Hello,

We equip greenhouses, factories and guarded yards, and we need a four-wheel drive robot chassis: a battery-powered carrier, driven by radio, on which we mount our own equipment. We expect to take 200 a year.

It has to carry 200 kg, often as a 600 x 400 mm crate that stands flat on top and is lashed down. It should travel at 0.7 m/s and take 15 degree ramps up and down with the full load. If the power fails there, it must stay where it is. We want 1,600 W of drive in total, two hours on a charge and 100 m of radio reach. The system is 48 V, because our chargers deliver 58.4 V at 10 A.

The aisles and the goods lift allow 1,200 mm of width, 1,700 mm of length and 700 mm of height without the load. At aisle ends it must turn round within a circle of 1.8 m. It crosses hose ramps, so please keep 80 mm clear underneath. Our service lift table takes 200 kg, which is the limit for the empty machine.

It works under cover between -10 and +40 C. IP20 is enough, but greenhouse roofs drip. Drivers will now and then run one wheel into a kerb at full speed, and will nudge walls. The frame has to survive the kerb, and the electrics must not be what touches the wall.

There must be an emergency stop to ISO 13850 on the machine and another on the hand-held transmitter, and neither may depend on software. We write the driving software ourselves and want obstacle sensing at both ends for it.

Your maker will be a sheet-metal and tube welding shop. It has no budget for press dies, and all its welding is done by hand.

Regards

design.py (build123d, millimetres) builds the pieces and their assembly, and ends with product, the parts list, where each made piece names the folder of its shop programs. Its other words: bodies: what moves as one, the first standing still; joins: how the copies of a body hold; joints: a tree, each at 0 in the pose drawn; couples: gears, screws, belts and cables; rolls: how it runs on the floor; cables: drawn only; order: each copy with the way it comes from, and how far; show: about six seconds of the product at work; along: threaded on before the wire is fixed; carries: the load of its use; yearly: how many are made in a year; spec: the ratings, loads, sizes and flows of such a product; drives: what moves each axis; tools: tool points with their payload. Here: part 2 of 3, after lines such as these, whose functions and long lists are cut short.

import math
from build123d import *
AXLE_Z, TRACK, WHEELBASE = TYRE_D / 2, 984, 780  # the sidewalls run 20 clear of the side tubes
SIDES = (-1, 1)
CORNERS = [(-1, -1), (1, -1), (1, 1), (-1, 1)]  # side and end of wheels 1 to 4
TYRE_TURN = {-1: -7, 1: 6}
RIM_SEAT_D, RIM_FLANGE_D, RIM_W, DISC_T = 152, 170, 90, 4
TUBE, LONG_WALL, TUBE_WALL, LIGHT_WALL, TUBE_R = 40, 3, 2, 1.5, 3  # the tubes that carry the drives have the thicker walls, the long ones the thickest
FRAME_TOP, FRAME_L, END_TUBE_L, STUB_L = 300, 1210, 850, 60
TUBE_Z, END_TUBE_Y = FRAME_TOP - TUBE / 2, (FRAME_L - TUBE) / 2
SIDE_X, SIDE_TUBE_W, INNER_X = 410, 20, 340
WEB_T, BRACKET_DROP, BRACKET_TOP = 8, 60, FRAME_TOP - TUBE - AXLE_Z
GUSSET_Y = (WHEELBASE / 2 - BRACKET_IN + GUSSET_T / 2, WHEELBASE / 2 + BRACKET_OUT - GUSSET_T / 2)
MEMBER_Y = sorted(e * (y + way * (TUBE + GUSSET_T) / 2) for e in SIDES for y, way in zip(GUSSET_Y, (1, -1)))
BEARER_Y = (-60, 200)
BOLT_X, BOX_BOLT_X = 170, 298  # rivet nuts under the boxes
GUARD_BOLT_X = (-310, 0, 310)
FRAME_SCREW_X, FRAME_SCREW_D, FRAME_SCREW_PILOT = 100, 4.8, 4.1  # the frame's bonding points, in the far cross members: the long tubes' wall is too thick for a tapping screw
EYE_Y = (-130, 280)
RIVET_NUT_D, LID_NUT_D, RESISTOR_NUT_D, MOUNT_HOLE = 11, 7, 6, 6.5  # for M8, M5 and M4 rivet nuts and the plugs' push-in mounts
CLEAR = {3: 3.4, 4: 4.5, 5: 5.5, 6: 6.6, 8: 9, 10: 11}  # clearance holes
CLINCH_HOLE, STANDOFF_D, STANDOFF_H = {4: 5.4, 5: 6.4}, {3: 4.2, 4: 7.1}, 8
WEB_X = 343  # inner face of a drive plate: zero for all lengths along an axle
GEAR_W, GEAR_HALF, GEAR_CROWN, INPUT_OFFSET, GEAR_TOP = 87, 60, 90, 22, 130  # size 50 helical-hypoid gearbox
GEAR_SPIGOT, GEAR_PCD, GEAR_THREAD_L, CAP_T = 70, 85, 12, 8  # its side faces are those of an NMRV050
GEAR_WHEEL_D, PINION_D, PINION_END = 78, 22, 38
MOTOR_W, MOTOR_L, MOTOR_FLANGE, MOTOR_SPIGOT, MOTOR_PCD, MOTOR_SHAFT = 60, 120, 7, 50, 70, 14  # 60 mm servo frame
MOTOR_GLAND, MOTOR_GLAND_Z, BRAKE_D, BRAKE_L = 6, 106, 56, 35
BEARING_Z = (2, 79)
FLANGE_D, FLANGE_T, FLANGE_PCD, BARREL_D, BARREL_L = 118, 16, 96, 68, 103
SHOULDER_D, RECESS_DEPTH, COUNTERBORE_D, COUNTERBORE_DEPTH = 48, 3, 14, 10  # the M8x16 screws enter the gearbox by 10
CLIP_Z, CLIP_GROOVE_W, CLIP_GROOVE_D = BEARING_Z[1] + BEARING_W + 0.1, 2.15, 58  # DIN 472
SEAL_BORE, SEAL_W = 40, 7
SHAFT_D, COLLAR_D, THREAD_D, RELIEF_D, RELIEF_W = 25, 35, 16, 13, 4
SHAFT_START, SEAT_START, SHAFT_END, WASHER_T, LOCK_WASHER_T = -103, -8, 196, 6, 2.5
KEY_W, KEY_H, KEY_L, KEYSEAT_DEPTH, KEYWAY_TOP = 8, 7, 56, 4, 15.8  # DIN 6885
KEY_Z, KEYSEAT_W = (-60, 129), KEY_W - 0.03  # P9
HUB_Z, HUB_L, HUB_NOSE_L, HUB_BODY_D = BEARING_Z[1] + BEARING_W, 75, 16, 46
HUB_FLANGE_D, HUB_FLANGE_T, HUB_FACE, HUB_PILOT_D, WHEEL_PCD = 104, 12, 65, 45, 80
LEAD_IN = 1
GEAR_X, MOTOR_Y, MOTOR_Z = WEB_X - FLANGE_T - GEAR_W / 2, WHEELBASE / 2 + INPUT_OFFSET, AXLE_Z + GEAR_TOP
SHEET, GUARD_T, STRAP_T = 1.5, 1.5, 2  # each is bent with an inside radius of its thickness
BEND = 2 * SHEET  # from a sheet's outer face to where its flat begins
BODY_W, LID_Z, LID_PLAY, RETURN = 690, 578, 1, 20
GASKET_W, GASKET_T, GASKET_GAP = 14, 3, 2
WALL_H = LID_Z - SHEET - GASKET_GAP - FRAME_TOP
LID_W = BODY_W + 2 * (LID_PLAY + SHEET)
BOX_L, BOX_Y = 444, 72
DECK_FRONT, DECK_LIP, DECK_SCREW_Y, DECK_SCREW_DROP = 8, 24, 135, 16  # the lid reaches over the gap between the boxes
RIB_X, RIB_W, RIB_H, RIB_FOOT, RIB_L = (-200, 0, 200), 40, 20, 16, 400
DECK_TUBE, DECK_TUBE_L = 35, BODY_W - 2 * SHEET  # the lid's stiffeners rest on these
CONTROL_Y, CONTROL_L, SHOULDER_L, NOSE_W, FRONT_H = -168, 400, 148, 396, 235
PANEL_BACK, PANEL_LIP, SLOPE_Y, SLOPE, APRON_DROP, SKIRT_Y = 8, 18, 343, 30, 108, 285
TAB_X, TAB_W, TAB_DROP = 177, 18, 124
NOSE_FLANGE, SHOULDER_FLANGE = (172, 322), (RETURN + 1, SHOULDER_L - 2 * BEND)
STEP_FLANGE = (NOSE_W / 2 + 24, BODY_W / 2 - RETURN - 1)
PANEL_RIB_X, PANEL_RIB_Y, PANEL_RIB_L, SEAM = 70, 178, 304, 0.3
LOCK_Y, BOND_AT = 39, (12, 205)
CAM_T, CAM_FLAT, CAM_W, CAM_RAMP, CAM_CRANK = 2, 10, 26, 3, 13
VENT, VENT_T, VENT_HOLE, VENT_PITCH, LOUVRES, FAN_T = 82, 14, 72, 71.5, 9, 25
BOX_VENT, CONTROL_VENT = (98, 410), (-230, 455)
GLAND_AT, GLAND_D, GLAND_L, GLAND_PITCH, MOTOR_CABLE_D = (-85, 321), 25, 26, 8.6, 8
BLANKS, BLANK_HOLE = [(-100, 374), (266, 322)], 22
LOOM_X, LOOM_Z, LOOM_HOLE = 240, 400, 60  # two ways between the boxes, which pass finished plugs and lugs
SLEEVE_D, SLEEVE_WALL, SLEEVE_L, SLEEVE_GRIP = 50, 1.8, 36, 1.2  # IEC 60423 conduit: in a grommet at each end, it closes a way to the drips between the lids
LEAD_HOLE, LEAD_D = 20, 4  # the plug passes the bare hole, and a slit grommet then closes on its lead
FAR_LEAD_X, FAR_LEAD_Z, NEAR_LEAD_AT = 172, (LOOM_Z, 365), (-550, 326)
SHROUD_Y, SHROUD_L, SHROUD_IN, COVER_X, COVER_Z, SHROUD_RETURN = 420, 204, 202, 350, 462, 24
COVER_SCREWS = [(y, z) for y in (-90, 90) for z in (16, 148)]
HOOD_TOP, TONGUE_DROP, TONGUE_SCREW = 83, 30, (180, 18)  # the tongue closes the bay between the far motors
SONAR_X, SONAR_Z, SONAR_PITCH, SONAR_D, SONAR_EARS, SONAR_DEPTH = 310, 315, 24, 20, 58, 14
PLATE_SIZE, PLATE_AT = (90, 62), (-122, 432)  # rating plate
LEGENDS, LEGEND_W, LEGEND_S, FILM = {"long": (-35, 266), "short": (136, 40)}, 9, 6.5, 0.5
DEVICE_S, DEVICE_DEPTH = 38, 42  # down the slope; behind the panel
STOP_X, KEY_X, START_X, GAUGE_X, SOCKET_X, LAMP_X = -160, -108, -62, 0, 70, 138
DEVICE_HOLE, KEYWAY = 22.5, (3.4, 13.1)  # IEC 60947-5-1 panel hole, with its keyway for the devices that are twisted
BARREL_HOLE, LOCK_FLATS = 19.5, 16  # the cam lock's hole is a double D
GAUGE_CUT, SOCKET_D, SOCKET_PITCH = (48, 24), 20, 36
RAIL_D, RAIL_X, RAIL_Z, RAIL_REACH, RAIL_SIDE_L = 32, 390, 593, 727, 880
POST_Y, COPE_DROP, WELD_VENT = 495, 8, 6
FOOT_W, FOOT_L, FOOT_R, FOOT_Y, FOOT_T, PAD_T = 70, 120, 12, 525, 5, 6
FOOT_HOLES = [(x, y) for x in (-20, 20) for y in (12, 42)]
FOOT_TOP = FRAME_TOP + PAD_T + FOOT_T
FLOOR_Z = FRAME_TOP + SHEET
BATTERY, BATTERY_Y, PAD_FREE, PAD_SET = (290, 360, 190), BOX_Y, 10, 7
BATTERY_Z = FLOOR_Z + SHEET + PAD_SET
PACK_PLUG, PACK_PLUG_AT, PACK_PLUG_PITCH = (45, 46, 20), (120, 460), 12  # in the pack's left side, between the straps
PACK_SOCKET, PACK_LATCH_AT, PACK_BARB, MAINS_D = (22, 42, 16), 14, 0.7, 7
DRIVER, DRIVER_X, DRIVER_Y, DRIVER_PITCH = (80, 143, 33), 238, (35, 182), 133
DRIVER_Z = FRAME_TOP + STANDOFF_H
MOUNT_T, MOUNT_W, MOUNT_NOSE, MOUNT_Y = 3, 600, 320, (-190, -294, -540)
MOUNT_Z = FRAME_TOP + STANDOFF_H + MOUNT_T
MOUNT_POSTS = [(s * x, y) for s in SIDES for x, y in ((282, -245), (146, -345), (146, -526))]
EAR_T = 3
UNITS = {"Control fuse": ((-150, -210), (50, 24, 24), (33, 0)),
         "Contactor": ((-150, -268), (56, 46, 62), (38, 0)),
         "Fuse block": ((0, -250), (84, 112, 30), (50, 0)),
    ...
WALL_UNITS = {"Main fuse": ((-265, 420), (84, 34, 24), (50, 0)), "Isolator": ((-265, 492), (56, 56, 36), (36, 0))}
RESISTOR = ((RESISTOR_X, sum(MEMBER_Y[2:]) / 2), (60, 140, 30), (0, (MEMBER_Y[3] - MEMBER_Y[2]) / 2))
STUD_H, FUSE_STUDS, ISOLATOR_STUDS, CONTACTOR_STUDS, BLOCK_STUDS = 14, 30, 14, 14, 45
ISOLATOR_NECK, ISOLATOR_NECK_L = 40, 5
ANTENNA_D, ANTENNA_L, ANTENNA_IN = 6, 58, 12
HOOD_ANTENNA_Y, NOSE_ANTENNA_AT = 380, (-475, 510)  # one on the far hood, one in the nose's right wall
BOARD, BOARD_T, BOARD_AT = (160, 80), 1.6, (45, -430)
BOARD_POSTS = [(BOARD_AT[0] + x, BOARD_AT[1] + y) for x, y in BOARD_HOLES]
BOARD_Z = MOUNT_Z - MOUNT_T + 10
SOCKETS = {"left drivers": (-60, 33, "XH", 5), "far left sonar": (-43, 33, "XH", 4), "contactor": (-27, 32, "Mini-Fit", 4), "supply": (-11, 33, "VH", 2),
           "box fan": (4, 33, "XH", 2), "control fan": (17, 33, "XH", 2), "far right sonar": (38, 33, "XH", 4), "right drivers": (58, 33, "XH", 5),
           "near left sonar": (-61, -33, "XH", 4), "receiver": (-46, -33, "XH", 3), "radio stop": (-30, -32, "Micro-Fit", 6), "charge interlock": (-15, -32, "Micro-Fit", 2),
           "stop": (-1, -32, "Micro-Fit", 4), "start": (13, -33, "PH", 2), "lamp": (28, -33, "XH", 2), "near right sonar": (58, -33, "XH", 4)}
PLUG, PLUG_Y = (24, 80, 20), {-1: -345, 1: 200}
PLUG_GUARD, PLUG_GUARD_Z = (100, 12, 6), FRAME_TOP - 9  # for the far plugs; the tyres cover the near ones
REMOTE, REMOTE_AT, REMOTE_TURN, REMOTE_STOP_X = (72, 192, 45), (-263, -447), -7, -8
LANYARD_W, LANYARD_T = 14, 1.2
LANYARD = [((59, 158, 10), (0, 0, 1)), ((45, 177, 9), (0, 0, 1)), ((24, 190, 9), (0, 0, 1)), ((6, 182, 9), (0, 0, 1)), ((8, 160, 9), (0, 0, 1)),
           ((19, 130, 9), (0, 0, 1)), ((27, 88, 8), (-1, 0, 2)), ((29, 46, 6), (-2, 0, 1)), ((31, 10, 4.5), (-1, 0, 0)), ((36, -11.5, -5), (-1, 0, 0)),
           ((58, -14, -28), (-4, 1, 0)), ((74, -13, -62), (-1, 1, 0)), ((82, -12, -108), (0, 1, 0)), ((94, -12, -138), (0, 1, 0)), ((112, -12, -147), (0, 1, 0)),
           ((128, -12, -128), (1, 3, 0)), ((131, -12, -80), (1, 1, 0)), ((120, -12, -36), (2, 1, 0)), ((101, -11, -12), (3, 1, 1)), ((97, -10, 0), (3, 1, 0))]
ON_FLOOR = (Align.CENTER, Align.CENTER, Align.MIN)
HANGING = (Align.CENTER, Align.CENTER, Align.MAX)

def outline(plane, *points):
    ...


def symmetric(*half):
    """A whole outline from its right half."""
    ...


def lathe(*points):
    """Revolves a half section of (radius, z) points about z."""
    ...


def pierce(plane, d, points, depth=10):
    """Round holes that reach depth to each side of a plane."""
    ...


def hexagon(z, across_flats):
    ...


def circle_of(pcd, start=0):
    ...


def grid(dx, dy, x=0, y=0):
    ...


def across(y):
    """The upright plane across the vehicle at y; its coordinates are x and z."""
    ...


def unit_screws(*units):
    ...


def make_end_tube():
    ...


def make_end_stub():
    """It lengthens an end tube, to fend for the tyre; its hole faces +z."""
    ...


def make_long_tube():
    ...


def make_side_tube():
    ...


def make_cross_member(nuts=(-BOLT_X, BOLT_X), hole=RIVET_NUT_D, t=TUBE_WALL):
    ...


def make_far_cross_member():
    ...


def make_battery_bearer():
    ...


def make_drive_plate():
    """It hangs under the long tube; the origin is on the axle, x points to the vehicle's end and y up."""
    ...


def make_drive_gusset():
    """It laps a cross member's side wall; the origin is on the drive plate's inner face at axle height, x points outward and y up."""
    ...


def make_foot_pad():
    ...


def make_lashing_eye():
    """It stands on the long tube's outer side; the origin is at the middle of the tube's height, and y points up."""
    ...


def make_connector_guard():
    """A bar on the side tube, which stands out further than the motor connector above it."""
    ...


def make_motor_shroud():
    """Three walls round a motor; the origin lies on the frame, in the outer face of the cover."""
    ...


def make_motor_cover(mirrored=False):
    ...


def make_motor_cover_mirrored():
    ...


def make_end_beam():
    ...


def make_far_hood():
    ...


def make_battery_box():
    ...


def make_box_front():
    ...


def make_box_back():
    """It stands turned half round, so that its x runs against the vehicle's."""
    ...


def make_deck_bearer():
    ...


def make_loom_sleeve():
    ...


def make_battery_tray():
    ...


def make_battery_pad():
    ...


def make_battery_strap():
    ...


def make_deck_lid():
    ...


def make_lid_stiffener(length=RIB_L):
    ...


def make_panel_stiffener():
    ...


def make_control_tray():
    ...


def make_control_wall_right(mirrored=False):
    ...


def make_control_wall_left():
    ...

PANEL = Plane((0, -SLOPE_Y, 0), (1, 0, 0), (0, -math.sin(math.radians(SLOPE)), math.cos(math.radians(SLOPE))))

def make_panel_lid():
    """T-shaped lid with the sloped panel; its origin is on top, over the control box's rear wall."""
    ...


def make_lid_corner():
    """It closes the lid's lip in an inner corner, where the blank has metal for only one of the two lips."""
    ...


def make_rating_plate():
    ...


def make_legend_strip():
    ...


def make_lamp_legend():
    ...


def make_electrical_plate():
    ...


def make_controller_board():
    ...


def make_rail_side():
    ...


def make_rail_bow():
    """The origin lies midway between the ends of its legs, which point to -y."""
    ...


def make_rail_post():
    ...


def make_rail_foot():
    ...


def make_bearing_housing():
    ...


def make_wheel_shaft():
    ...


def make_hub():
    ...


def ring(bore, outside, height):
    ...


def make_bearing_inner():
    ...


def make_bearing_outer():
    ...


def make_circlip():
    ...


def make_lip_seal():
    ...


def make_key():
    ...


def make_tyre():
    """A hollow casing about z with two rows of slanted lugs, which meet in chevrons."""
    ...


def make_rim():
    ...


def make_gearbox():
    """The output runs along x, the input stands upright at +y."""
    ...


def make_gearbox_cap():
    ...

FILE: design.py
def make_gearbox_output():
    with BuildPart() as wheel:
        Cylinder(20, GEAR_W + 5)
        Cylinder(GEAR_WHEEL_D / 2, 22)
        Cylinder(26, 39.8)
        Hole(SHAFT_D / 2)
        Box(KEYWAY_TOP, KEY_W, GEAR_W + 5, align=(Align.MIN, Align.CENTER, Align.CENTER), mode=Mode.SUBTRACT)
    return wheel.part


def make_gearbox_input():
    with BuildPart() as pinion:
        with Locations((0, 0, -6)):
            Cylinder(PINION_D / 2, GEAR_TOP - PINION_END - 6, align=HANGING)
        with Locations((0, 0, -20.1)):  # its thrust bearing
            Cylinder(20, 14, align=HANGING)
        Cylinder(MOTOR_SHAFT / 2, 34, align=HANGING, mode=Mode.SUBTRACT)
        Box(9.3, 5, 34, align=(Align.MIN, Align.CENTER, Align.MAX), mode=Mode.SUBTRACT)
    return pinion.part


def make_motor():
    with BuildPart() as case:
        with BuildSketch():
            RectangleRounded(MOTOR_W, MOTOR_W, 4)
        extrude(amount=MOTOR_FLANGE)
        with BuildSketch():
            Rectangle(MOTOR_W, MOTOR_W)
            with Locations(*grid(MOTOR_W, MOTOR_W)):
                RectangleRounded(22, 22, 5, mode=Mode.SUBTRACT)
        extrude(amount=MOTOR_L)
        Cylinder(MOTOR_SPIGOT / 2 - 0.02, 3, align=HANGING)
        with BuildSketch(across(MOTOR_W / 2)):  # cable gland
            with Locations((0, MOTOR_GLAND_Z)):
                RegularPolygon(17 / 2, 6, major_radius=False)
        extrude(amount=-MOTOR_GLAND)
        pierce(Plane.XY, CLEAR[5], circle_of(MOTOR_PCD, 45))
        Hole(MOTOR_SHAFT / 2 + 0.04)
        with Locations((0, 0, 18)):
            Cylinder(15, MOTOR_L - 40, align=ON_FLOOR, mode=Mode.SUBTRACT)
    return case.part


def make_motor_brake():
    """It sits on the motor's rear shaft; springs apply it and its coil lifts it."""
    r, bore, seat = BRAKE_D / 2, MOTOR_SHAFT / 2 + 0.04, BRAKE_L - 8
    return make_turned((bore, 0), (r, 0), (r, BRAKE_L - 2), (r - 2, BRAKE_L), (0, BRAKE_L), (0, seat), (bore, seat))


def make_motor_rotor():
    with BuildPart() as rotor:
        shaft, magnets, end = MOTOR_SHAFT / 2 - 0.01, MOTOR_L - 22.1, MOTOR_L + BRAKE_L - 10
        lathe((0, -30), (shaft - 0.5, -30), (shaft, -29.5), (shaft, 18.1), (14.5, 18.1), (14.5, magnets), (shaft, magnets), (shaft, end), (0, end))
        with Locations((0, 0, -8)):
            Box(9, 5, 20, align=(Align.MIN, Align.CENTER, Align.MAX))
    return rotor.part


# ================================================================ bought electrics
def make_battery():
    with BuildPart() as pack:
        with BuildSketch():
            RectangleRounded(*BATTERY[:2], 4)
        extrude(amount=BATTERY[2])
        with Locations((-BATTERY[0] / 2, PACK_PLUG_AT[0] - BATTERY_Y, PACK_PLUG_AT[1] - BATTERY_Z)):  # sunk socket: the pack has no bare poles
            Box(2 * PACK_SOCKET[0], *PACK_SOCKET[1:], mode=Mode.SUBTRACT)
            with Locations((PACK_LATCH_AT, 0)):  # for the plug's latches
                Box(PACK_SOCKET[0] - PACK_LATCH_AT, PACK_SOCKET[1] + 2, PACK_SOCKET[2], align=(Align.MIN, Align.CENTER, Align.CENTER), mode=Mode.SUBTRACT)
        with BuildSketch(Plane.XY.offset(BATTERY[2])):  # folded handle
            RectangleRounded(120, 60, 18)
            RectangleRounded(104, 44, 10, mode=Mode.SUBTRACT)
        extrude(amount=8)
    return pack.part


def make_battery_plug():
    """The origin is the mouth of the pack's socket."""
    with BuildPart() as plug:
        length, w, h = PACK_PLUG
        with BuildSketch(Plane.YZ):
            RectangleRounded(w, h, 3)
        extrude(amount=-length)
        reach, edge = PACK_SOCKET[0] - 1, PACK_SOCKET[1] / 2 - 0.1
        with BuildSketch(Plane.YZ):
            Rectangle(2 * edge, PACK_SOCKET[2] - 0.2)
        extrude(amount=reach)
        pierce(Plane.YZ, MAINS_D + 0.2, [(way * PACK_PLUG_PITCH, 0) for way in (-1, 0, 1)], length)  # for the leads and their crimped contacts
        for s in SIDES:  # two latches, squeezed from outside to let go
            with Locations((-12, s * (edge - 2.5))):
                Box(reach + 12, 2, h, align=(Align.MIN, Align.CENTER, Align.CENTER), mode=Mode.SUBTRACT)
            extrude(outline(Plane.XY, (PACK_LATCH_AT, s * edge), (PACK_LATCH_AT, s * (edge + PACK_BARB)), (reach - 1, s * edge)), 5, both=True)
    return plug.part


def make_driver():
    with BuildPart() as driver:
        w, length, h = DRIVER
        Box(w, length, EAR_T, align=ON_FLOOR)
        Box(w, length - 22, h - 9, align=ON_FLOOR)
        with GridLocations(0, 80, 1, 2):  # terminal strips
            Box(w - 2, 20, h, align=ON_FLOOR)
        with GridLocations(8, 0, 9, 1):  # fins
            Box(2, 50, h, align=ON_FLOOR)
        pierce(Plane.XY, CLEAR[4], [(0, s * DRIVER_PITCH / 2) for s in SIDES])
    return driver.part


def make_unit(sizes, studs=()):
    """A cased unit with two fixing ears and, on top, its power studs."""
    _, size, (dx, dy) = sizes
    with BuildPart() as unit:
        with BuildSketch():
            RectangleRounded(*size[:2], 3)
        extrude(amount=size[2])
        with BuildSketch():
            SlotCenterToCenter(2 * (dx + dy), 12, rotation=90 if dy else 0)
        extrude(amount=EAR_T)
        pierce(Plane.XY, CLEAR[4], [(s * dx, s * dy) for s in SIDES])
        for x, y in studs:
            with Locations((x, y, size[2])):
                Cylinder(7, 6, align=ON_FLOOR)
                Cylinder(4, STUD_H, align=ON_FLOOR)
    return unit.part


def make_isolator():
    with BuildPart() as switch:
        add(make_unit(WALL_UNITS["Isolator"], [(s * ISOLATOR_STUDS, 0) for s in SIDES]))
        Cylinder(ISOLATOR_NECK / 2, ISOLATOR_NECK_L, align=HANGING)
    return switch.part


def make_isolator_knob():
    with BuildPart() as knob:
        Cylinder(ISOLATOR_NECK / 2 - 1, 5, align=ON_FLOOR)
        with BuildSketch():
            SlotOverall(ISOLATOR_NECK - 4, 9, rotation=90)
        extrude(amount=18)
    return knob.part


def make_antenna():
    """The origin is the outer face of the sheet that carries it."""
    with BuildPart() as stub:
        lathe((0, -ANTENNA_IN), (ANTENNA_D / 2, -ANTENNA_IN), (ANTENNA_D / 2, 0), (6.5, 0), (6.5, 20), (4.5, ANTENNA_L - 2), (0, ANTENNA_L))
    return stub.part


def make_vent():
    with BuildPart() as vent:
        pitch = VENT / LOUVRES
        teeth = [p for k in range(LOUVRES) for p in ((k * pitch - VENT / 2, VENT_T), ((k + 1) * pitch - VENT / 2, VENT_T - 5))]
        extrude(outline(Plane.YZ, (-VENT / 2, 0), *teeth, (VENT / 2, 0)), VENT / 2, both=True)
        Box(VENT - 20, VENT - 6, VENT_T - 8, align=ON_FLOOR, mode=Mode.SUBTRACT)
        with Locations(*[(0, k * pitch - VENT / 2, 0) for k in range(1, LOUVRES)]):  # slits under the louvres
            Box(VENT - 20, 4, VENT_T - 2, align=ON_FLOOR, mode=Mode.SUBTRACT)
        pierce(Plane.XY, 4, grid(VENT_PITCH, VENT_PITCH), VENT_T - 4.5)
    return vent.part


def make_fan():
    with BuildPart() as fan:
        with BuildSketch():
            RectangleRounded(80, 80, 4)
            Circle(38, mode=Mode.SUBTRACT)
            Circle(16)
            with Locations(*grid(VENT_PITCH, VENT_PITCH)):
                Circle(CLEAR[4] / 2, mode=Mode.SUBTRACT)
        extrude(amount=FAN_T)
        with Locations((0, 0, FAN_T / 2)), PolarLocations(26.5, 7):
            Box(24, 1.5, 20, rotation=(40, 0, 0))
    return fan.part


def make_sonar():
    """Two probes on one case, which lies behind the plane z = 0."""
    with BuildPart() as sonar:
        with BuildSketch():
            SlotOverall(SONAR_PITCH + 23, 23)
        extrude(amount=-SONAR_DEPTH)
        with BuildSketch():
            SlotCenterToCenter(SONAR_EARS, 7)
        extrude(amount=-2)
        pierce(Plane.XY, CLEAR[3], [(s * SONAR_EARS / 2, 0) for s in SIDES])
        with GridLocations(SONAR_PITCH, 0, 2, 1):
            Cylinder(SONAR_D / 2, GUARD_T + 1, align=ON_FLOOR)
            Cylinder(7.5, GUARD_T + 1, align=ON_FLOOR, mode=Mode.SUBTRACT)
    return sonar.part


def make_turned(*points):
    """A round bought part from its half section."""
    with BuildPart() as part:
        lathe(*points)
    return part.part


def make_panel_body(thread, bezel, height, depth=DEVICE_DEPTH):
    """A threaded barrel behind the panel's face at z = 0, and its bezel in front."""
    r = thread / 2
    return make_turned((0, -depth), (r - 2, -depth), (r - 2, -14), (r, -14), (r, 0), (bezel / 2, 0), (bezel / 2, height - 1), (bezel / 2 - 1, height), (0, height))


def make_keyed_body(bezel, height):
    with BuildPart() as body:
        add(make_panel_body(22, bezel, height))
        Box(KEYWAY[0] - 0.5, KEYWAY[1] - 0.5, SHEET - 0.1, align=(Align.CENTER, Align.MIN, Align.MAX))
    return body.part


def make_stop_knob():
    return make_turned((0, 0), (11, 0), (11, 5), (20, 6), (20, 16), (17, 20), (13, 20), (13, 19), (0, 20))


def make_key_barrel():
    with BuildPart() as barrel:
        Cylinder(9.5, 8, align=ON_FLOOR)
        with Locations((0, 0, 8)):
            Box(2, 11, 8, mode=Mode.SUBTRACT)
    return barrel.part


def make_lamp_dome():
    with BuildPart() as dome:
        Cylinder(24, 40, align=ON_FLOOR)
        fillet(dome.edges().sort_by(Axis.Z)[-1], 16)
    return dome.part


def make_gauge():
    with BuildPart() as gauge:
        w, h = GAUGE_CUT
        Box(w + 8, h + 6, 3, align=ON_FLOOR)
        Box(w - 0.5, h - 0.5, 22, align=HANGING)
        with Locations((0, 0, 3)):
            Box(w - 14, h - 8, 2, mode=Mode.SUBTRACT)
        for s in SIDES:  # spring ears, each with a barb behind the panel
            with Locations((s * (w / 2 - 2.1), 0, 0)):
                Box(2, h, 19, align=HANGING, mode=Mode.SUBTRACT)
            barb = [(s * (w / 2 - 0.5), -SHEET), (s * (w / 2 + 0.7), -SHEET), (s * (w / 2 - 0.5), -SHEET - 6)]
            extrude(outline(Plane.XZ, *barb), 5, both=True)
    return gauge.part


def make_block(length, width, height):
    with BuildPart() as block:
        Box(length, width, height, align=ON_FLOOR)
    return block.part


def make_charge_socket():
    with BuildPart() as socket:
        with BuildSketch():
            SlotCenterToCenter(SOCKET_PITCH, 12)
            RectangleRounded(26, 26, 4)
        extrude(amount=2.5)
        with BuildSketch():  # dust cap
            RectangleRounded(24, 23, 4)
        extrude(amount=12)
        Cylinder(SOCKET_D / 2, DEVICE_DEPTH - 14, align=HANGING)
        pierce(Plane.XY, CLEAR[3], [(s * SOCKET_PITCH / 2, 0) for s in SIDES])
    return socket.part


def make_cam_lock():
    with BuildPart() as lock:
        lathe((0, -20), (9.5, -20), (9.5, 0), (11.5, 0), (11.5, 3), (9, 5), (0, 5))
        with Locations((0, 0, 5)):
            Box(2, 11, 6, mode=Mode.SUBTRACT)
        with Locations(*[(s * (LOCK_FLATS / 2 + 1), 0, 0) for s in SIDES]):
            Box(2, 19, 20, align=HANGING, mode=Mode.SUBTRACT)
        with Locations((0, 0, -20)):  # square drive for the cam
            Box(6.4, 6.4, 1.8, align=HANGING)
            Hole(5 / 2, 10)
    return lock.part


def make_lock_cam():
    """A cranked tongue from the end of the barrel to the underside of the rear wall's flange; its sides slope, and draw the lid down."""
    with BuildPart() as cam:
        top, tip, low, crank = -SHEET - GASKET_GAP - SHEET, LOCK_Y - RETURN + 5, -20, CAM_CRANK + CAM_T
        extrude(outline(Plane.YZ, (-8, low), (CAM_CRANK, low), (CAM_CRANK, top), (crank, top), (crank, low - CAM_T), (-8, low - CAM_T)), 8, both=True)
        ramp = [(CAM_FLAT / 2, top), (CAM_W / 2, top - CAM_RAMP)]
        extrude(outline(across(crank), *symmetric(*ramp, *[(x, z - CAM_T) for x, z in reversed(ramp)])), tip - crank, dir=(0, 1, 0))
        Box(6.5, 6.5, 60, mode=Mode.SUBTRACT)
    return cam.part


def make_gland():
    with BuildPart() as gland:
        lathe((0, -10), (GLAND_D / 2, -10), (GLAND_D / 2, 0), (13, 0), (13, GLAND_L - 5), (10, GLAND_L), (0, GLAND_L))
        extrude(hexagon(0, 30), 5)
        extrude(hexagon(9, 29), 11)
        with Locations((0, 0, GLAND_L - 8)):
            Cylinder(17.5 / 2, GLAND_L + 2, align=HANGING, mode=Mode.SUBTRACT)
        pierce(Plane.XY.offset(GLAND_L), MOTOR_CABLE_D + 0.1, [(s * GLAND_PITCH / 2, 0) for s in SIDES])  # the seal grips both cables
    return gland.part


def make_grommet(hole, bore):
    """It grips a sheet that lies from z = 0 down; without a bore it is a blanking plug."""
    r, lip = hole / 2, hole / 2 + 2.5
    return make_turned((bore / 2, 2), (lip - 1, 2), (lip, 0), (r, 0), (r, -SHEET), (lip - 1, -SHEET), (r - 0.5, -SHEET - 2), (bore / 2, -SHEET - 2))


def make_plug():
    """A mated plug and receptacle, lying along y."""
    with BuildPart() as plug:
        w, length, h = PLUG
        with BuildSketch(Plane.XZ):
            RectangleRounded(w, h, 3, align=(Align.CENTER, Align.MIN))
        extrude(amount=length / 4, both=True)
        with BuildSketch(Plane.XZ):
            with Locations((0, h / 2)):
                RectangleRounded(w - 5, h - 5, 4)
        extrude(amount=length / 2, both=True)
        with Locations((0, -length / 4, h - 3)):  # latch
            Box(9, 24, 6, align=ON_FLOOR)
        # The arrowhead mount keeps it off the tyre
        barb, hole = MOUNT_HOLE / 2 + 0.4, -LIGHT_WALL
        Cylinder(MOUNT_HOLE / 2 - 0.15, LIGHT_WALL - 0.3, align=HANGING)
        extrude(outline(Plane.XZ, *symmetric((0.8, 0), (0.8, -10), (barb - 0.9, hole), (barb, hole), (1.2, -12))), 1.5, both=True)
    return plug.part


def make_transmitter():
    with BuildPart() as case:
        w, length, h = REMOTE
        with BuildSketch():
            RectangleRounded(w, length, 8)
        extrude(amount=h)
        with Locations((0, length / 2 - 38, h)):  # joystick in its boot
            Box(38, 38, 7, align=ON_FLOOR)
            Cone(14, 7, 18, align=ON_FLOOR)
            Cylinder(7, 28, align=ON_FLOOR)
    return case.part


def make_transmitter_face():
    with BuildPart() as face:
        w, length, _ = REMOTE
        with BuildSketch():
            RectangleRounded(w - 2, length - 2, 7)
            with Locations((0, length / 2 - 38)):
                Rectangle(38, 38, mode=Mode.SUBTRACT)
            with Locations((REMOTE_STOP_X, 0)):
                Circle(8.1, mode=Mode.SUBTRACT)
        extrude(amount=1.5)
        with Locations((27, length / 2 - 10), (27, -10), (-14, 20 - length / 2), (14, 30 - length / 2)):  # toggle switches
            Cylinder(5, 5, align=ON_FLOOR)
            Cylinder(2, 15, align=ON_FLOOR)
    return face.part


def make_lanyard():
    with BuildPart() as strap:
        edges = [Edge.make_spline([Vector(point) + Vector(width).normalized() * (s * LANYARD_W / 2) for point, width in LANYARD]) for s in SIDES]
        spans = 2 * len(LANYARD)
        band = Shell([Face.make_surface_from_curves(*(edge.trim(k / spans, (k + 1) / spans) for edge in edges)) for k in range(spans)])
        add(Solid.thicken(band, LANYARD_T), clean=False)
    return strap.part


# ================================================================ fasteners
def shank(d, length):
    lathe((0, 0), (d / 2, 0), (d / 2, 0.1 * d - length), (0.4 * d, -length), (0, -length))


def make_button_screw(d, length):
    head, height, key = {3: (5.7, 1.65, 2), 4: (7.6, 2.2, 2.5), 5: (9.5, 2.75, 3), 6: (10.5, 3.3, 4), 8: (14, 4.4, 5)}[d]
    with BuildPart() as screw:
        shank(d, length)
        lathe((0, 0), (head / 2, 0), (head / 2, 0.2 * height), (0.42 * head, 0.62 * height), (0.65 * key, height), (0, height))
        extrude(hexagon(height, key), -0.6 * height, mode=Mode.SUBTRACT)
    return screw.part


def make_cap_screw(d, length):
    head, key = {4: (7, 3), 5: (8.5, 4), 8: (13, 6), 10: (16, 8)}[d]
    with BuildPart() as screw:
        shank(d, length)
        Cylinder(head / 2, d, align=ON_FLOOR)
        extrude(hexagon(d, key), -0.55 * d, mode=Mode.SUBTRACT)
    return screw.part


def make_wheel_bolt():
    with BuildPart() as bolt:
        shank(10, 16)
        Cylinder(11, 1.5, align=ON_FLOOR)  # serrated flange
        extrude(hexagon(0, 15), 9)
    return bolt.part


def make_frame_screw():
    with BuildPart() as screw:
        shank(FRAME_SCREW_D, 13)
        Cylinder(5.25, 1, align=ON_FLOOR)
        extrude(hexagon(0, 8), 4.5)
    return screw.part


def make_nut(d, across_flats, height, collar=0):
    with BuildPart() as nut:
        extrude(hexagon(0, across_flats), height)
        if collar:
            Cylinder(0.45 * across_flats, collar, align=ON_FLOOR)
        Hole(d / 2)
    return nut.part


def make_clinch_nut(d):
    body, neck = {4: 7.9, 5: 8.7}[d] / 2, CLINCH_HOLE[d] / 2
    return make_turned((d / 2, -0.9), (neck, -0.9), (neck, 0), (body, 0), (body, 2), (d / 2, 2))


def make_lid_rivet_nut():
    """Its head fills the lid's play, so that the screw clamps the lip on metal."""
    return make_turned((2.5, -11), (LID_NUT_D / 2, -11), (LID_NUT_D / 2, 0), (5, 0), (5, LID_PLAY), (2.5, LID_PLAY))


def make_stud():
    return make_turned((0, 0), (1.5, 0), (1.5, 9.6), (1.15, 10), (0, 10))


# ================================================================ places
def facing(point, normal, x_dir=None):
    return Location(Plane(point, x_dir, normal)) if x_dir else Location(Plane(point, z_dir=normal))


def axle(corner, z=0.0, x=0.0, y=0.0):
    side, end = corner
    return facing((side * WEB_X, end * WHEELBASE / 2, AXLE_Z), (side, 0, 0), (0, 0, 1)) * Pos(x, y, z)


def turned_to(end, x, y, z):
    """A place at one end of the vehicle, turned half round at the panel end."""
    return Location((x, y, z), (0, 0, 0 if end > 0 else 180))


def wall(side, y, z, x=BODY_W / 2, way=1):
    """A place on a side wall, facing outward (way 1) or inward (-1), with its y upward."""
    return facing((side * x, y, z), (side * way, 0, 0), (0, side * way, 0))


def end_face(end, x, z, depth=0.0, way=1):
    return facing((x, end * (FRAME_L / 2 + depth), z), (0, end * way, 0), (1, 0, 0))


def on_panel(x, z=0.0, s=DEVICE_S):
    return Pos(0, CONTROL_Y, LID_Z) * Location(PANEL) * Pos(x, -s, z)


def on_back(x, z, depth=0.0):
    """A place inside the battery box's back wall, facing inward."""
    return facing((x, BOX_BACK - SHEET - depth, z), (0, -1, 0), (1, 0, 0))


FLIP = Rot(180, 0, 0)
BOX_FRONT, BOX_BACK, CONTROL_FRONT = BOX_Y - BOX_L / 2, BOX_Y + BOX_L / 2, CONTROL_Y - CONTROL_L
INSIDE_X, WALL_TOP = BODY_W / 2 - SHEET, FRAME_TOP + WALL_H
SAME_HAND, OTHER_HAND = CORNERS[::2], CORNERS[1::2]
VENTS = [(s, *at) for at in (BOX_VENT, CONTROL_VENT) for s in SIDES]
SONARS = [(end, s * SONAR_X) for end in SIDES for s in SIDES]
DRIVERS = [(s * DRIVER_X, y) for s in SIDES for y in DRIVER_Y]
BOX_BOLTS = [(s * BOX_BOLT_X, y) for s in SIDES for y in BEARER_Y]
CONTROL_BOLTS = [(s * BOLT_X, y) for s in SIDES for y in MEMBER_Y[:2]]
STRAP_BOLTS = [(s * BOLT_X, y) for s in SIDES for y in BEARER_Y]
PLATE_SCREWS, WALL_SCREWS, RESISTOR_SCREWS = unit_screws(*UNITS.values()), unit_screws(*WALL_UNITS.values()), unit_screws(RESISTOR)
ANTENNAS = [Pos(0, HOOD_ANTENNA_Y, COVER_Z), wall(1, *NOSE_ANTENNA_AT, NOSE_W / 2)]
REMOTE_PLACE = Location((*REMOTE_AT, COVER_Z), (0, 0, REMOTE_TURN))

if __name__ == "__main__":
    end_tube, long_tube, member, bearer = make_end_tube(), make_long_tube(), make_cross_member(), make_battery_bearer()
    side_tube, drive_plate, gusset, pad, shroud = make_side_tube(), make_drive_plate(), make_drive_gusset(), make_foot_pad(), make_motor_shroud()
    cover, cover_mirrored, stiffener, strap, foam = make_motor_cover(), make_motor_cover_mirrored(), make_lid_stiffener(), make_battery_strap(), make_battery_pad()
    bow, rail_side, post, foot = make_rail_bow(), make_rail_side(), make_rail_post(), make_rail_foot()
    housing, shaft, hub, key, circlip, seal = make_bearing_housing(), make_wheel_shaft(), make_hub(), make_key(), make_circlip(), make_lip_seal()
    inner, outer, tyre, rim, wheel_bolt = make_bearing_inner(), make_bearing_outer(), make_tyre(), make_rim(), make_wheel_bolt()
    gearbox, gear_output, gear_input = make_gearbox(), make_gearbox_output(), make_gearbox_input()
    motor, rotor, brake = make_motor(), make_motor_rotor(), make_motor_brake()
    driver, vent, fan, sonar, transducer = make_driver(), make_vent(), make_fan(), make_sonar(), make_turned((0, 0), (7.5, 0), (7.5, GUARD_T + 0.8), (0, GUARD_T + 0.8))
    gland, plug, stud, gearbox_cap, deck_bearer = make_gland(), make_plug(), make_stud(), make_gearbox_cap(), make_deck_bearer()
    loom_grommet, lead_grommet, blank = make_grommet(LOOM_HOLE, SLEEVE_D - SLEEVE_GRIP), make_grommet(LEAD_HOLE, LEAD_D), make_grommet(BLANK_HOLE, 0)
    rivet_nut, clinch = ring(8, RIVET_NUT_D, 15), {d: make_clinch_nut(d) for d in CLINCH_HOLE}
    button = {size: make_button_screw(*size) for size in ((3, 6), (3, 10), (4, 8), (5, 8), (5, 10), (5, 12), (6, 12), (8, 16))}
    cap = {size: make_cap_screw(*size) for size in ((4, 8), (4, 35), (5, 16), (4, 12), (8, 16), (10, 25))}
    axle_nut, axle_washer, nut_m3, nut_m6 = make_nut(16, 24, 14.8, 19.6), ring(17, 40, WASHER_T), make_nut(3, 5.5, 2.4, 4), make_nut(6, 10, 5.2, 7)
    nut_m19, nut_m22, gland_nut = make_nut(19, 22, 3), make_nut(22, 26, 4), make_nut(GLAND_D, 30, 5)
    lock_washer, lid_nut = ring(10.7, 16.6, LOCK_WASHER_T), make_lid_rivet_nut()
    plate_post, board_post = ring(4, STANDOFF_D[4], STANDOFF_H), ring(3, STANDOFF_D[3], 10)
    long_gasket, side_gasket = make_block(BODY_W - RETURN - BEND - GASKET_W, GASKET_W, GASKET_T), make_block(GASKET_W, BOX_L - 6, GASKET_T)
    nose_gasket, shoulder_gasket = (make_block(GASKET_W, end - start, GASKET_T) for start, end in (NOSE_FLANGE, SHOULDER_FLANGE))
    step_gasket, loom_sleeve = make_block(STEP_FLANGE[1] - STEP_FLANGE[0], GASKET_W, GASKET_T), make_loom_sleeve()
    panel_stiffener, lid_corner, end_stub, far_member = make_panel_stiffener(), make_lid_corner(), make_end_stub(), make_far_cross_member()
    lashing_eye, connector_guard = make_lashing_eye(), make_connector_guard()
    antenna, antenna_nut, frame_screw, resistor_nut = make_antenna(), make_nut(ANTENNA_D, 8, 2.5), make_frame_screw(), ring(4, RESISTOR_NUT_D, 10)
    motors = [turned_to(e, s * GEAR_X, e * MOTOR_Y, MOTOR_Z) for s, e in CORNERS]
    shrouds = {(s, e): turned_to(s, s * COVER_X, e * SHROUD_Y, FRAME_TOP) for s, e in CORNERS}
    feet = [turned_to(e, s * RAIL_X, e * FOOT_Y, FRAME_TOP) for s, e in CORNERS]
    ledge = (RETURN + BEND) / 2  # from a wall's outer face to the middle of its top flange

    assembly = Compound(children=[
        *[turned_to(-e, 0, e * END_TUBE_Y, TUBE_Z) * end_tube for e in SIDES],  # End tube

        *[facing((s * (END_TUBE_L + STUB_L) / 2, e * END_TUBE_Y, TUBE_Z), (0, e, 0), (s, 0, 0)) * end_stub for s, e in CORNERS],  # End stub
        *[Location((s * INNER_X, 0, TUBE_Z), (0, 0, 90)) * long_tube for s in SIDES],  # Long tube
        *[Location((s * SIDE_X, 0, TUBE_Z), (0, 0, 90)) * side_tube for s in SIDES],  # Side tube
        *[Pos(0, y, TUBE_Z) * member for y in MEMBER_Y[:2]],  # Cross member
        *[Pos(0, y, TUBE_Z) * far_member for y in MEMBER_Y[2:]],  # Far cross member
        *[Pos(0, y, TUBE_Z) * bearer for y in BEARER_Y],  # Battery bearer
        *[facing((s * (WEB_X + WEB_T / 2), e * WHEELBASE / 2, AXLE_Z), (e, 0, 0), (0, e, 0)) * drive_plate for s, e in CORNERS],  # Drive plate
        *[facing((s * WEB_X, e * y, AXLE_Z), (0, -s, 0), (s, 0, 0)) * gusset for s, e in CORNERS for y in GUSSET_Y],  # Drive gusset
        *[place * pad for place in feet],  # Foot pad
        *[wall(s, y, TUBE_Z, INNER_X + TUBE / 2) * lashing_eye for s in SIDES for y in EYE_Y],  # Lashing eye
        *[wall(s, PLUG_Y[1], PLUG_GUARD_Z, SIDE_X + SIDE_TUBE_W / 2) * connector_guard for s in SIDES],  # Connector guard
        *[shrouds[c] * shroud for c in CORNERS],  # Motor shroud
        *[end_face(e, x, TUBE_Z, way=-1) * rivet_nut for e in SIDES for x in GUARD_BOLT_X],  # Rivet nut
        *[Pos(x, y, FRAME_TOP) * FLIP * rivet_nut for x, y in BOX_BOLTS + CONTROL_BOLTS + STRAP_BOLTS],  # Rivet nut
        *[wall(s, e * SHROUD_Y + y, FRAME_TOP + z, COVER_X - 2 * SHEET, -1) * clinch[4] for s, e in CORNERS for y, z in COVER_SCREWS],  # Shroud nut
        *[facing((FRAME_SCREW_X, y - TUBE / 2, TUBE_Z), (0, -1, 0), (1, 0, 0)) * frame_screw for y in MEMBER_Y[2:]],  # Frame screw
        *[Pos(x, y, FRAME_TOP) * FLIP * resistor_nut for x, y in RESISTOR_SCREWS],  # Resistor nut
        Pos(*RESISTOR[0], FRAME_TOP) * make_unit(RESISTOR),  # Brake resistor-1
        *[Pos(x, y, FRAME_TOP + EAR_T) * cap[4, 12] for x, y in RESISTOR_SCREWS],  # Resistor screw

        *[axle(c) * housing for c in CORNERS],  # Bearing housing
        *[axle(c) * shaft for c in CORNERS],  # Wheel shaft
        *[axle(c, z) * inner for c in CORNERS for z in BEARING_Z],  # Bearing inner ring
        *[axle(c, z) * outer for c in CORNERS for z in BEARING_Z],  # Bearing outer ring
        *[axle(c, CLIP_Z) * circlip for c in CORNERS],  # Circlip
        *[axle(c, BARREL_L - SEAL_W - LEAD_IN) * seal for c in CORNERS],  # Lip seal
        *[axle(c, z, SHAFT_D / 2 - KEYSEAT_DEPTH) * key for c in CORNERS for z in KEY_Z],  # Key
        *[turned_to(e, s * GEAR_X, e * WHEELBASE / 2, AXLE_Z) * gearbox for s, e in CORNERS],  # Gearbox
        *[axle(c, GEAR_X - WEB_X) * gear_output for c in CORNERS],  # Gearbox output
        *[axle(c, -FLANGE_T - GEAR_W) * FLIP * gearbox_cap for c in CORNERS],  # Gearbox cap
        *[axle(c, -FLANGE_T - GEAR_W - CAP_T, *p) * FLIP * button[8, 16] for c in CORNERS for p in circle_of(GEAR_PCD, 45)],  # Cap screw
        *[place * gear_input for place in motors],  # Gearbox input
        *[place * motor for place in motors],  # Motor
        *[place * rotor for place in motors],  # Motor rotor
        *[place * Pos(0, 0, MOTOR_L) * brake for place in motors],  # Motor brake
        *[axle(c, -COUNTERBORE_DEPTH, *p) * cap[8, 16] for c in CORNERS for p in circle_of(GEAR_PCD, 45)],  # Gearbox screw
        *[axle(c, WEB_T, *p) * lock_washer for c in CORNERS for p in circle_of(FLANGE_PCD)],  # Lock washer
        *[axle(c, WEB_T + LOCK_WASHER_T, *p) * cap[10, 25] for c in CORNERS for p in circle_of(FLANGE_PCD)],  # Housing screw
        *[place * Pos(*p, MOTOR_FLANGE) * cap[5, 16] for place in motors for p in circle_of(MOTOR_PCD, 45)],  # Motor screw
        *[axle(c, HUB_Z) * hub for c in CORNERS],  # Hub
        *[axle(c, HUB_Z + HUB_L) * axle_washer for c in CORNERS],  # Axle washer
        *[axle(c, HUB_Z + HUB_L + WASHER_T) * axle_nut for c in CORNERS],  # Axle nut
        *[axle(c, TRACK / 2 - WEB_X) * rim for c in CORNERS],  # Rim
        *[facing((s * TRACK / 2, e * WHEELBASE / 2, AXLE_Z), (e, 0, 0), (0, 0, 1)) * Rot(0, 0, TYRE_TURN[e]) * tyre for s, e in CORNERS],  # Tyre
        *[axle(c, HUB_Z + HUB_FACE + DISC_T, *p) * wheel_bolt for c in CORNERS for p in circle_of(WHEEL_PCD, 45)],  # Wheel bolt

        Pos(0, BOX_Y, FRAME_TOP) * make_battery_box(),  # Battery box-1
        Pos(0, BOX_FRONT, FRAME_TOP) * make_box_front(),  # Box front-1
        turned_to(-1, 0, BOX_BACK, FRAME_TOP) * make_box_back(),  # Box back-1
        *[Pos(0, BOX_Y + s * (BOX_L / 2 - SHEET - DECK_TUBE / 2), LID_Z - SHEET - RIB_H - DECK_TUBE / 2) * deck_bearer for s in SIDES],  # Deck bearer
        Pos(0, BATTERY_Y, FLOOR_Z) * make_battery_tray(),  # Battery tray-1
        *[Pos(0, BATTERY_Y + s * (BATTERY[1] / 2 - 28), FLOOR_Z + SHEET) * foam for s in SIDES],  # Battery pad
        Pos(0, BATTERY_Y, BATTERY_Z) * make_battery(),  # Battery-1
        Pos(-BATTERY[0] / 2, *PACK_PLUG_AT) * make_battery_plug(),  # Battery plug-1
        on_back(*WALL_UNITS["Main fuse"][0]) * make_unit(WALL_UNITS["Main fuse"], [(s * FUSE_STUDS, 0) for s in SIDES]),  # Main fuse-1
        on_back(*WALL_UNITS["Isolator"][0]) * make_isolator(),  # Isolator-1
        on_back(*WALL_UNITS["Isolator"][0], -ISOLATOR_NECK_L) * FLIP * make_isolator_knob(),  # Isolator knob-1
        *[on_back(x, z, EAR_T) * cap[4, 8] for x, z in WALL_SCREWS],  # Wall screw
        *[on_back(x, z, -SHEET) * FLIP * clinch[4] for x, z in WALL_SCREWS],  # Wall nut
        *[Pos(0, y, FLOOR_Z) * strap for y in BEARER_Y],  # Battery strap
        *[Pos(x, y, FLOOR_Z + STRAP_T) * button[8, 16] for x, y in STRAP_BOLTS],  # Strap screw
        *[Pos(x, y, FLOOR_Z) * button[8, 16] for x, y in BOX_BOLTS + CONTROL_BOLTS],  # Floor screw
        *[Pos(x, y, DRIVER_Z) * driver for x, y in DRIVERS],  # Motor driver
        *[Pos(x, y + k * DRIVER_PITCH / 2, FRAME_TOP) * plate_post for x, y in DRIVERS for k in SIDES],  # Driver standoff
        *[Pos(x, y + k * DRIVER_PITCH / 2, DRIVER_Z + EAR_T) * cap[4, 8] for x, y in DRIVERS for k in SIDES],  # Driver screw
        *[wall(s, *GLAND_AT) * gland for s in SIDES],  # Cable gland
        *[wall(s, *GLAND_AT, INSIDE_X, -1) * gland_nut for s in SIDES],  # Gland nut
        *[wall(s, *at) * blank for s in SIDES for at in BLANKS],  # Blanking plug
        *[wall(s, y, z) * vent for s, y, z in VENTS],  # Vent
        *[wall(s, y, z, INSIDE_X, -1) * fan for s, y, z in VENTS if s > 0],  # Fan
        *[wall(s, y, z, INSIDE_X, -1) * Pos(*p) * button[4, 8] for s, y, z in VENTS if s < 0 for p in grid(VENT_PITCH, VENT_PITCH)],  # Vent screw
        *[wall(s, y, z, INSIDE_X - FAN_T, -1) * Pos(*p) * cap[4, 35] for s, y, z in VENTS if s > 0 for p in grid(VENT_PITCH, VENT_PITCH)],  # Fan screw
        *[facing((s * LOOM_X, y, LOOM_Z), (0, way, 0)) * loom_grommet for y, way in ((BOX_FRONT, -1), (CONTROL_Y, 1)) for s in SIDES],  # Loom grommet
        *[facing((s * LOOM_X, (BOX_FRONT + CONTROL_Y) / 2, LOOM_Z), (0, -1, 0)) * loom_sleeve for s in SIDES],  # Loom sleeve
        *[facing((s * FAR_LEAD_X, BOX_BACK, z), (0, 1, 0)) * lead_grommet for s in SIDES for z in FAR_LEAD_Z],  # Lead grommet
        *[wall(s, *NEAR_LEAD_AT, NOSE_W / 2) * lead_grommet for s in SIDES],  # Lead grommet
        *[wall(s, BOX_Y + k * DECK_SCREW_Y, LID_Z - DECK_SCREW_DROP) * lid_nut for s in SIDES for k in SIDES],  # Lid rivet nut
        *[facing((s * TAB_X, CONTROL_FRONT + SHEET, LID_Z - TAB_DROP), (0, 1, 0)) * clinch[5] for s in SIDES],  # Lid nut
        *[Pos(0, y, WALL_TOP) * long_gasket for y in (BOX_FRONT + ledge, BOX_BACK - ledge, CONTROL_Y - ledge)],  # Long gasket
        *[Pos(s * (BODY_W / 2 - ledge), BOX_Y, WALL_TOP) * side_gasket for s in SIDES],  # Side gasket
        *[Pos(s * (NOSE_W / 2 - ledge), CONTROL_Y - sum(NOSE_FLANGE) / 2, WALL_TOP) * nose_gasket for s in SIDES],  # Nose gasket
        *[Pos(s * (BODY_W / 2 - ledge), CONTROL_Y - sum(SHOULDER_FLANGE) / 2, WALL_TOP) * shoulder_gasket for s in SIDES],  # Shoulder gasket
        *[Pos(s * sum(STEP_FLANGE) / 2, CONTROL_Y - SHOULDER_L + ledge, WALL_TOP) * step_gasket for s in SIDES],  # Step gasket
        Pos(0, BOX_Y, LID_Z) * make_deck_lid(),  # Deck lid-1
        *[Pos(x, BOX_Y, LID_Z - SHEET) * stiffener for x in RIB_X],  # Lid stiffener
        *[wall(s, BOX_Y + k * DECK_SCREW_Y, LID_Z - DECK_SCREW_DROP, LID_W / 2) * button[5, 12] for s in SIDES for k in SIDES],  # Deck screw

        Pos(0, CONTROL_Y, FRAME_TOP) * make_control_tray(),  # Control tray-1
        Pos(0, CONTROL_Y, FRAME_TOP) * make_control_wall_left(),  # Control wall left-1
        Pos(0, CONTROL_Y, FRAME_TOP) * make_control_wall_right(),  # Control wall right-1
        *[wall(s, CONTROL_Y - BOND_AT[0], FRAME_TOP + BOND_AT[1]) * button[6, 12] for s in SIDES],  # Bonding screw
        *[wall(s, CONTROL_Y - BOND_AT[0], FRAME_TOP + BOND_AT[1], INSIDE_X, -1) * nut_m6 for s in SIDES],  # Bonding nut
        *[Pos(x, y, FRAME_TOP) * plate_post for x, y in MOUNT_POSTS],  # Plate standoff
        Pos(0, CONTROL_Y, MOUNT_Z - MOUNT_T) * make_electrical_plate(),  # Electrical plate-1
        *[Pos(x, y, MOUNT_Z) * cap[4, 8] for x, y in MOUNT_POSTS],  # Plate screw
        Pos(*UNITS["Control fuse"][0], MOUNT_Z) * make_unit(UNITS["Control fuse"]),  # Control fuse-1
        Pos(*UNITS["Contactor"][0], MOUNT_Z) * make_unit(UNITS["Contactor"], [(s * CONTACTOR_STUDS, 0) for s in SIDES]),  # Contactor-1
        Pos(*UNITS["Fuse block"][0], MOUNT_Z) * make_unit(UNITS["Fuse block"], [(0, s * BLOCK_STUDS) for s in SIDES]),  # Fuse block-1
        Pos(*UNITS["Precharge resistor"][0], MOUNT_Z) * make_unit(UNITS["Precharge resistor"]),  # Precharge resistor-1
        Pos(*UNITS["Converter"][0], MOUNT_Z) * make_unit(UNITS["Converter"]),  # Converter-1
        Pos(*UNITS["Receiver"][0], MOUNT_Z) * make_unit(UNITS["Receiver"]),  # Receiver-1
        Pos(*UNITS["Brake chopper"][0], MOUNT_Z) * make_unit(UNITS["Brake chopper"]),  # Brake chopper-1
        Pos(*UNITS["Panel plug"][0], MOUNT_Z) * make_unit(UNITS["Panel plug"]),  # Panel plug-1
        *[Pos(x, y, MOUNT_Z + EAR_T) * cap[4, 8] for x, y in PLATE_SCREWS],  # Unit screw
        *[Pos(x, y, MOUNT_Z - MOUNT_T) * FLIP * clinch[4] for x, y in PLATE_SCREWS],  # Unit nut
        *[Pos(x, y, MOUNT_Z - MOUNT_T) * board_post for x, y in BOARD_POSTS],  # Board standoff
        Pos(*BOARD_AT, BOARD_Z) * make_controller_board(),  # Controller board-1
        *[Pos(x, y, BOARD_Z + BOARD_T) * button[3, 6] for x, y in BOARD_POSTS],  # Board screw
        *[place * antenna for place in ANTENNAS],  # Antenna
        *[place * Pos(0, 0, -t) * FLIP * antenna_nut for place, t in zip(ANTENNAS, (GUARD_T, SHEET))],  # Antenna nut
        facing((PLATE_AT[0], CONTROL_FRONT, PLATE_AT[1]), (0, -1, 0), (1, 0, 0)) * make_rating_plate(),  # Rating plate-1

        Pos(0, CONTROL_Y, LID_Z) * make_panel_lid(),  # Panel lid-1
        *[Pos(s * PANEL_RIB_X, CONTROL_Y - PANEL_RIB_Y, LID_Z - SHEET) * panel_stiffener for s in SIDES],  # Panel stiffener
        *[facing((s * ((NOSE_W + PANEL_LIP + SHEET) / 2 + LID_PLAY), CONTROL_Y - SHOULDER_L - LID_PLAY, LID_Z - PANEL_LIP / 2), (0, -1, 0), (1, 0, 0)) * lid_corner for s in SIDES],  # Lid corner
        *[facing((s * TAB_X, CONTROL_FRONT - SHEET, LID_Z - TAB_DROP), (0, -1, 0)) * button[5, 8] for s in SIDES],  # Tab screw
        on_panel(LEGENDS["long"][0], s=LEGEND_S) * make_legend_strip(),  # Legend strip-1
        on_panel(LEGENDS["short"][0], s=LEGEND_S) * make_lamp_legend(),  # Lamp legend-1
        on_panel(STOP_X) * make_keyed_body(30, 15),  # Stop button-1
        on_panel(STOP_X, 15) * make_stop_knob(),  # Stop knob-1
        on_panel(KEY_X) * make_keyed_body(28, 13),  # Key switch-1
        on_panel(KEY_X, 13) * make_key_barrel(),  # Key barrel-1
        on_panel(START_X) * make_panel_body(19, 23, 2.5),  # Start button-1
        on_panel(GAUGE_X) * make_gauge(),  # Gauge-1
        on_panel(GAUGE_X, 2) * make_block(GAUGE_CUT[0] - 14, GAUGE_CUT[1] - 8, 1),  # Gauge display-1
        on_panel(SOCKET_X) * make_charge_socket(),  # Charge socket-1
        *[on_panel(SOCKET_X + s * SOCKET_PITCH / 2, 2.5) * button[3, 10] for s in SIDES],  # Socket screw
        *[on_panel(SOCKET_X + s * SOCKET_PITCH / 2, -SHEET) * FLIP * nut_m3 for s in SIDES],  # Socket nut
        on_panel(LAMP_X) * make_panel_body(22, 50, 20),  # Lamp-1
        on_panel(LAMP_X, 20) * make_lamp_dome(),  # Lamp dome-1
        *[on_panel(x, -SHEET) * FLIP * nut_m22 for x in (STOP_X, KEY_X, LAMP_X)],  # Panel nut
        on_panel(START_X, -SHEET) * FLIP * nut_m19,  # Barrel nut-1
        Pos(0, CONTROL_Y - LOCK_Y, LID_Z - SHEET) * FLIP * nut_m19,  # Barrel nut-2
        Pos(0, CONTROL_Y - LOCK_Y, LID_Z) * make_cam_lock(),  # Cam lock-1
        Pos(0, CONTROL_Y - LOCK_Y, LID_Z) * make_lock_cam(),  # Lock cam-1
        Pos(0, CONTROL_Y - LOCK_Y, LID_Z - 22) * FLIP * button[5, 8],  # Cam screw-1

        *[shrouds[c] * cover for c in SAME_HAND],  # Motor cover
        *[shrouds[c] * cover_mirrored for c in OTHER_HAND],  # Motor cover mirrored
        *[wall(s, e * SHROUD_Y + y, FRAME_TOP + z, COVER_X) * button[4, 8] for s, e in CORNERS for y, z in COVER_SCREWS],  # Cover screw
        Pos(0, -FRAME_L / 2, FRAME_TOP) * make_end_beam(),  # End beam-1
        turned_to(-1, 0, FRAME_L / 2, FRAME_TOP) * make_far_hood(),  # Far hood-1
        *[end_face(e, x, TUBE_Z, GUARD_T) * button[8, 16] for e in SIDES for x in GUARD_BOLT_X],  # Guard screw
        *[facing((s * TONGUE_SCREW[0], BOX_BACK + GUARD_T, COVER_Z - TONGUE_SCREW[1]), (0, 1, 0)) * clinch[5] for s in SIDES],  # Hood nut
        *[facing((s * TONGUE_SCREW[0], BOX_BACK - SHEET, COVER_Z - TONGUE_SCREW[1]), (0, -1, 0)) * button[5, 8] for s in SIDES],  # Hood screw
        *[end_face(e, x, SONAR_Z) * sonar for e, x in SONARS],  # Sonar
        *[end_face(e, x + k * SONAR_PITCH / 2, SONAR_Z) * transducer for e, x in SONARS for k in SIDES],  # Sonar transducer
        *[end_face(e, x + k * SONAR_EARS / 2, SONAR_Z, GUARD_T, -1) * stud for e, x in SONARS for k in SIDES],  # Sonar stud
        *[end_face(e, x + k * SONAR_EARS / 2, SONAR_Z, -2, -1) * nut_m3 for e, x in SONARS for k in SIDES],  # Sonar nut
        *[Pos(s * SIDE_X, PLUG_Y[e], FRAME_TOP) * plug for s, e in CORNERS],  # Motor plug

        *[turned_to(e, 0, e * RAIL_SIDE_L / 2, RAIL_Z) * bow for e in SIDES],  # Rail bow
        *[Pos(s * RAIL_X, 0, RAIL_Z) * rail_side for s in SIDES],  # Rail side
        *[Pos(s * RAIL_X, e * POST_Y, FOOT_TOP) * post for s, e in CORNERS],  # Rail post
        *[place * Pos(0, 0, PAD_T) * foot for place in feet],  # Rail foot
        *[place * Pos(*p, PAD_T + FOOT_T) * button[5, 10] for place in feet for p in FOOT_HOLES],  # Foot screw

        REMOTE_PLACE * make_transmitter(),  # Transmitter-1
        REMOTE_PLACE * Pos(0, 0, REMOTE[2]) * make_transmitter_face(),  # Transmitter face-1
        REMOTE_PLACE * Pos(REMOTE_STOP_X, 0, REMOTE[2]) * make_turned((0, 0), (8, 0), (8, 11), (15, 12), (15, 20), (11, 24), (0, 25)),  # Transmitter stop-1
        REMOTE_PLACE * facing((8, -REMOTE[1] / 2, 27), (0, -1, 0)) * make_turned((0, 0), (6, 0), (5, 3), (0, 3)),  # Transmitter button-1
        Pos(-COVER_X, -SHROUD_Y - SHROUD_L / 2, COVER_Z) * make_lanyard(),  # Neck strap-1
    ])


# ================================================================ wiring inside the boxes
def cable(d, colour, *corners):
    """A cable along straight runs between corners, which it rounds at three and a half diameters."""
    points = [Vector(p) for p in corners]
    ways = [(b - a).normalized() for a, b in zip(points, points[1:])]
    through = [(points[0], ways[0])]
    for p, a, b in zip(points[1:], ways, ways[1:]):
        cut = 3.5 * d * math.tan(math.radians(a.get_angle(b)) / 2)
        through += [(p - a * cut, a), (p + b * cut, b)]
    through.append((points[-1], ways[-1]))
    return {"d": d, "finish": f"{colour} rubber", "through": [["chassis", [round(v, 2) for v in p], [round(v, 3) for v in way]] for p, way in through]}


def over(point, z):
    return (*point[:2], z)


def arch(d, colour, start, end, z):
    return cable(d, colour, start, over(start, z), over(end, z), end)


def terminal(name, dx=0, dy=0, stud=False):
    (x, y), size, _ = UNITS[name]
    return x + dx, y + dy, MOUNT_Z + size[2] + STUD_H * stud


def socket(name, dx=0):
    return BOARD_AT[0] + SOCKETS[name][0] + dx, BOARD_AT[1] + SOCKETS[name][1], BOARD_Z + BOARD_T


def from_panel(d, colour, x, end, z, depth=DEVICE_DEPTH):
    return cable(d, colour, on_panel(x, -depth).position, on_panel(x, -depth - 25).position, over(end, z), end)


def back_stud(name, dx):
    (x, z), size, _ = WALL_UNITS[name]
    return x + dx, BOX_BACK - SHEET - size[2] - STUD_H, z


def from_pack(d, colour, way, x, *corners):
    """A lead that leaves one of the battery plug's three ways, and turns at x."""
    y, z = PACK_PLUG_AT[0] + way * PACK_PLUG_PITCH, PACK_PLUG_AT[1]
    return cable(d, colour, (PACK_SOCKET[0] - BATTERY[0] / 2, y, z), (x, y, z), *corners)


def to_far_bay(s):
    """The lower lane through a loom way and the back wall."""
    return (s * LOW_LANE[0], -60, LOW_LANE[1]), (s * FAR_LEAD_X, 20, FAR_LEAD_Z[1]), (s * FAR_LEAD_X, HOOD_ANTENNA_Y, FAR_LEAD_Z[1])
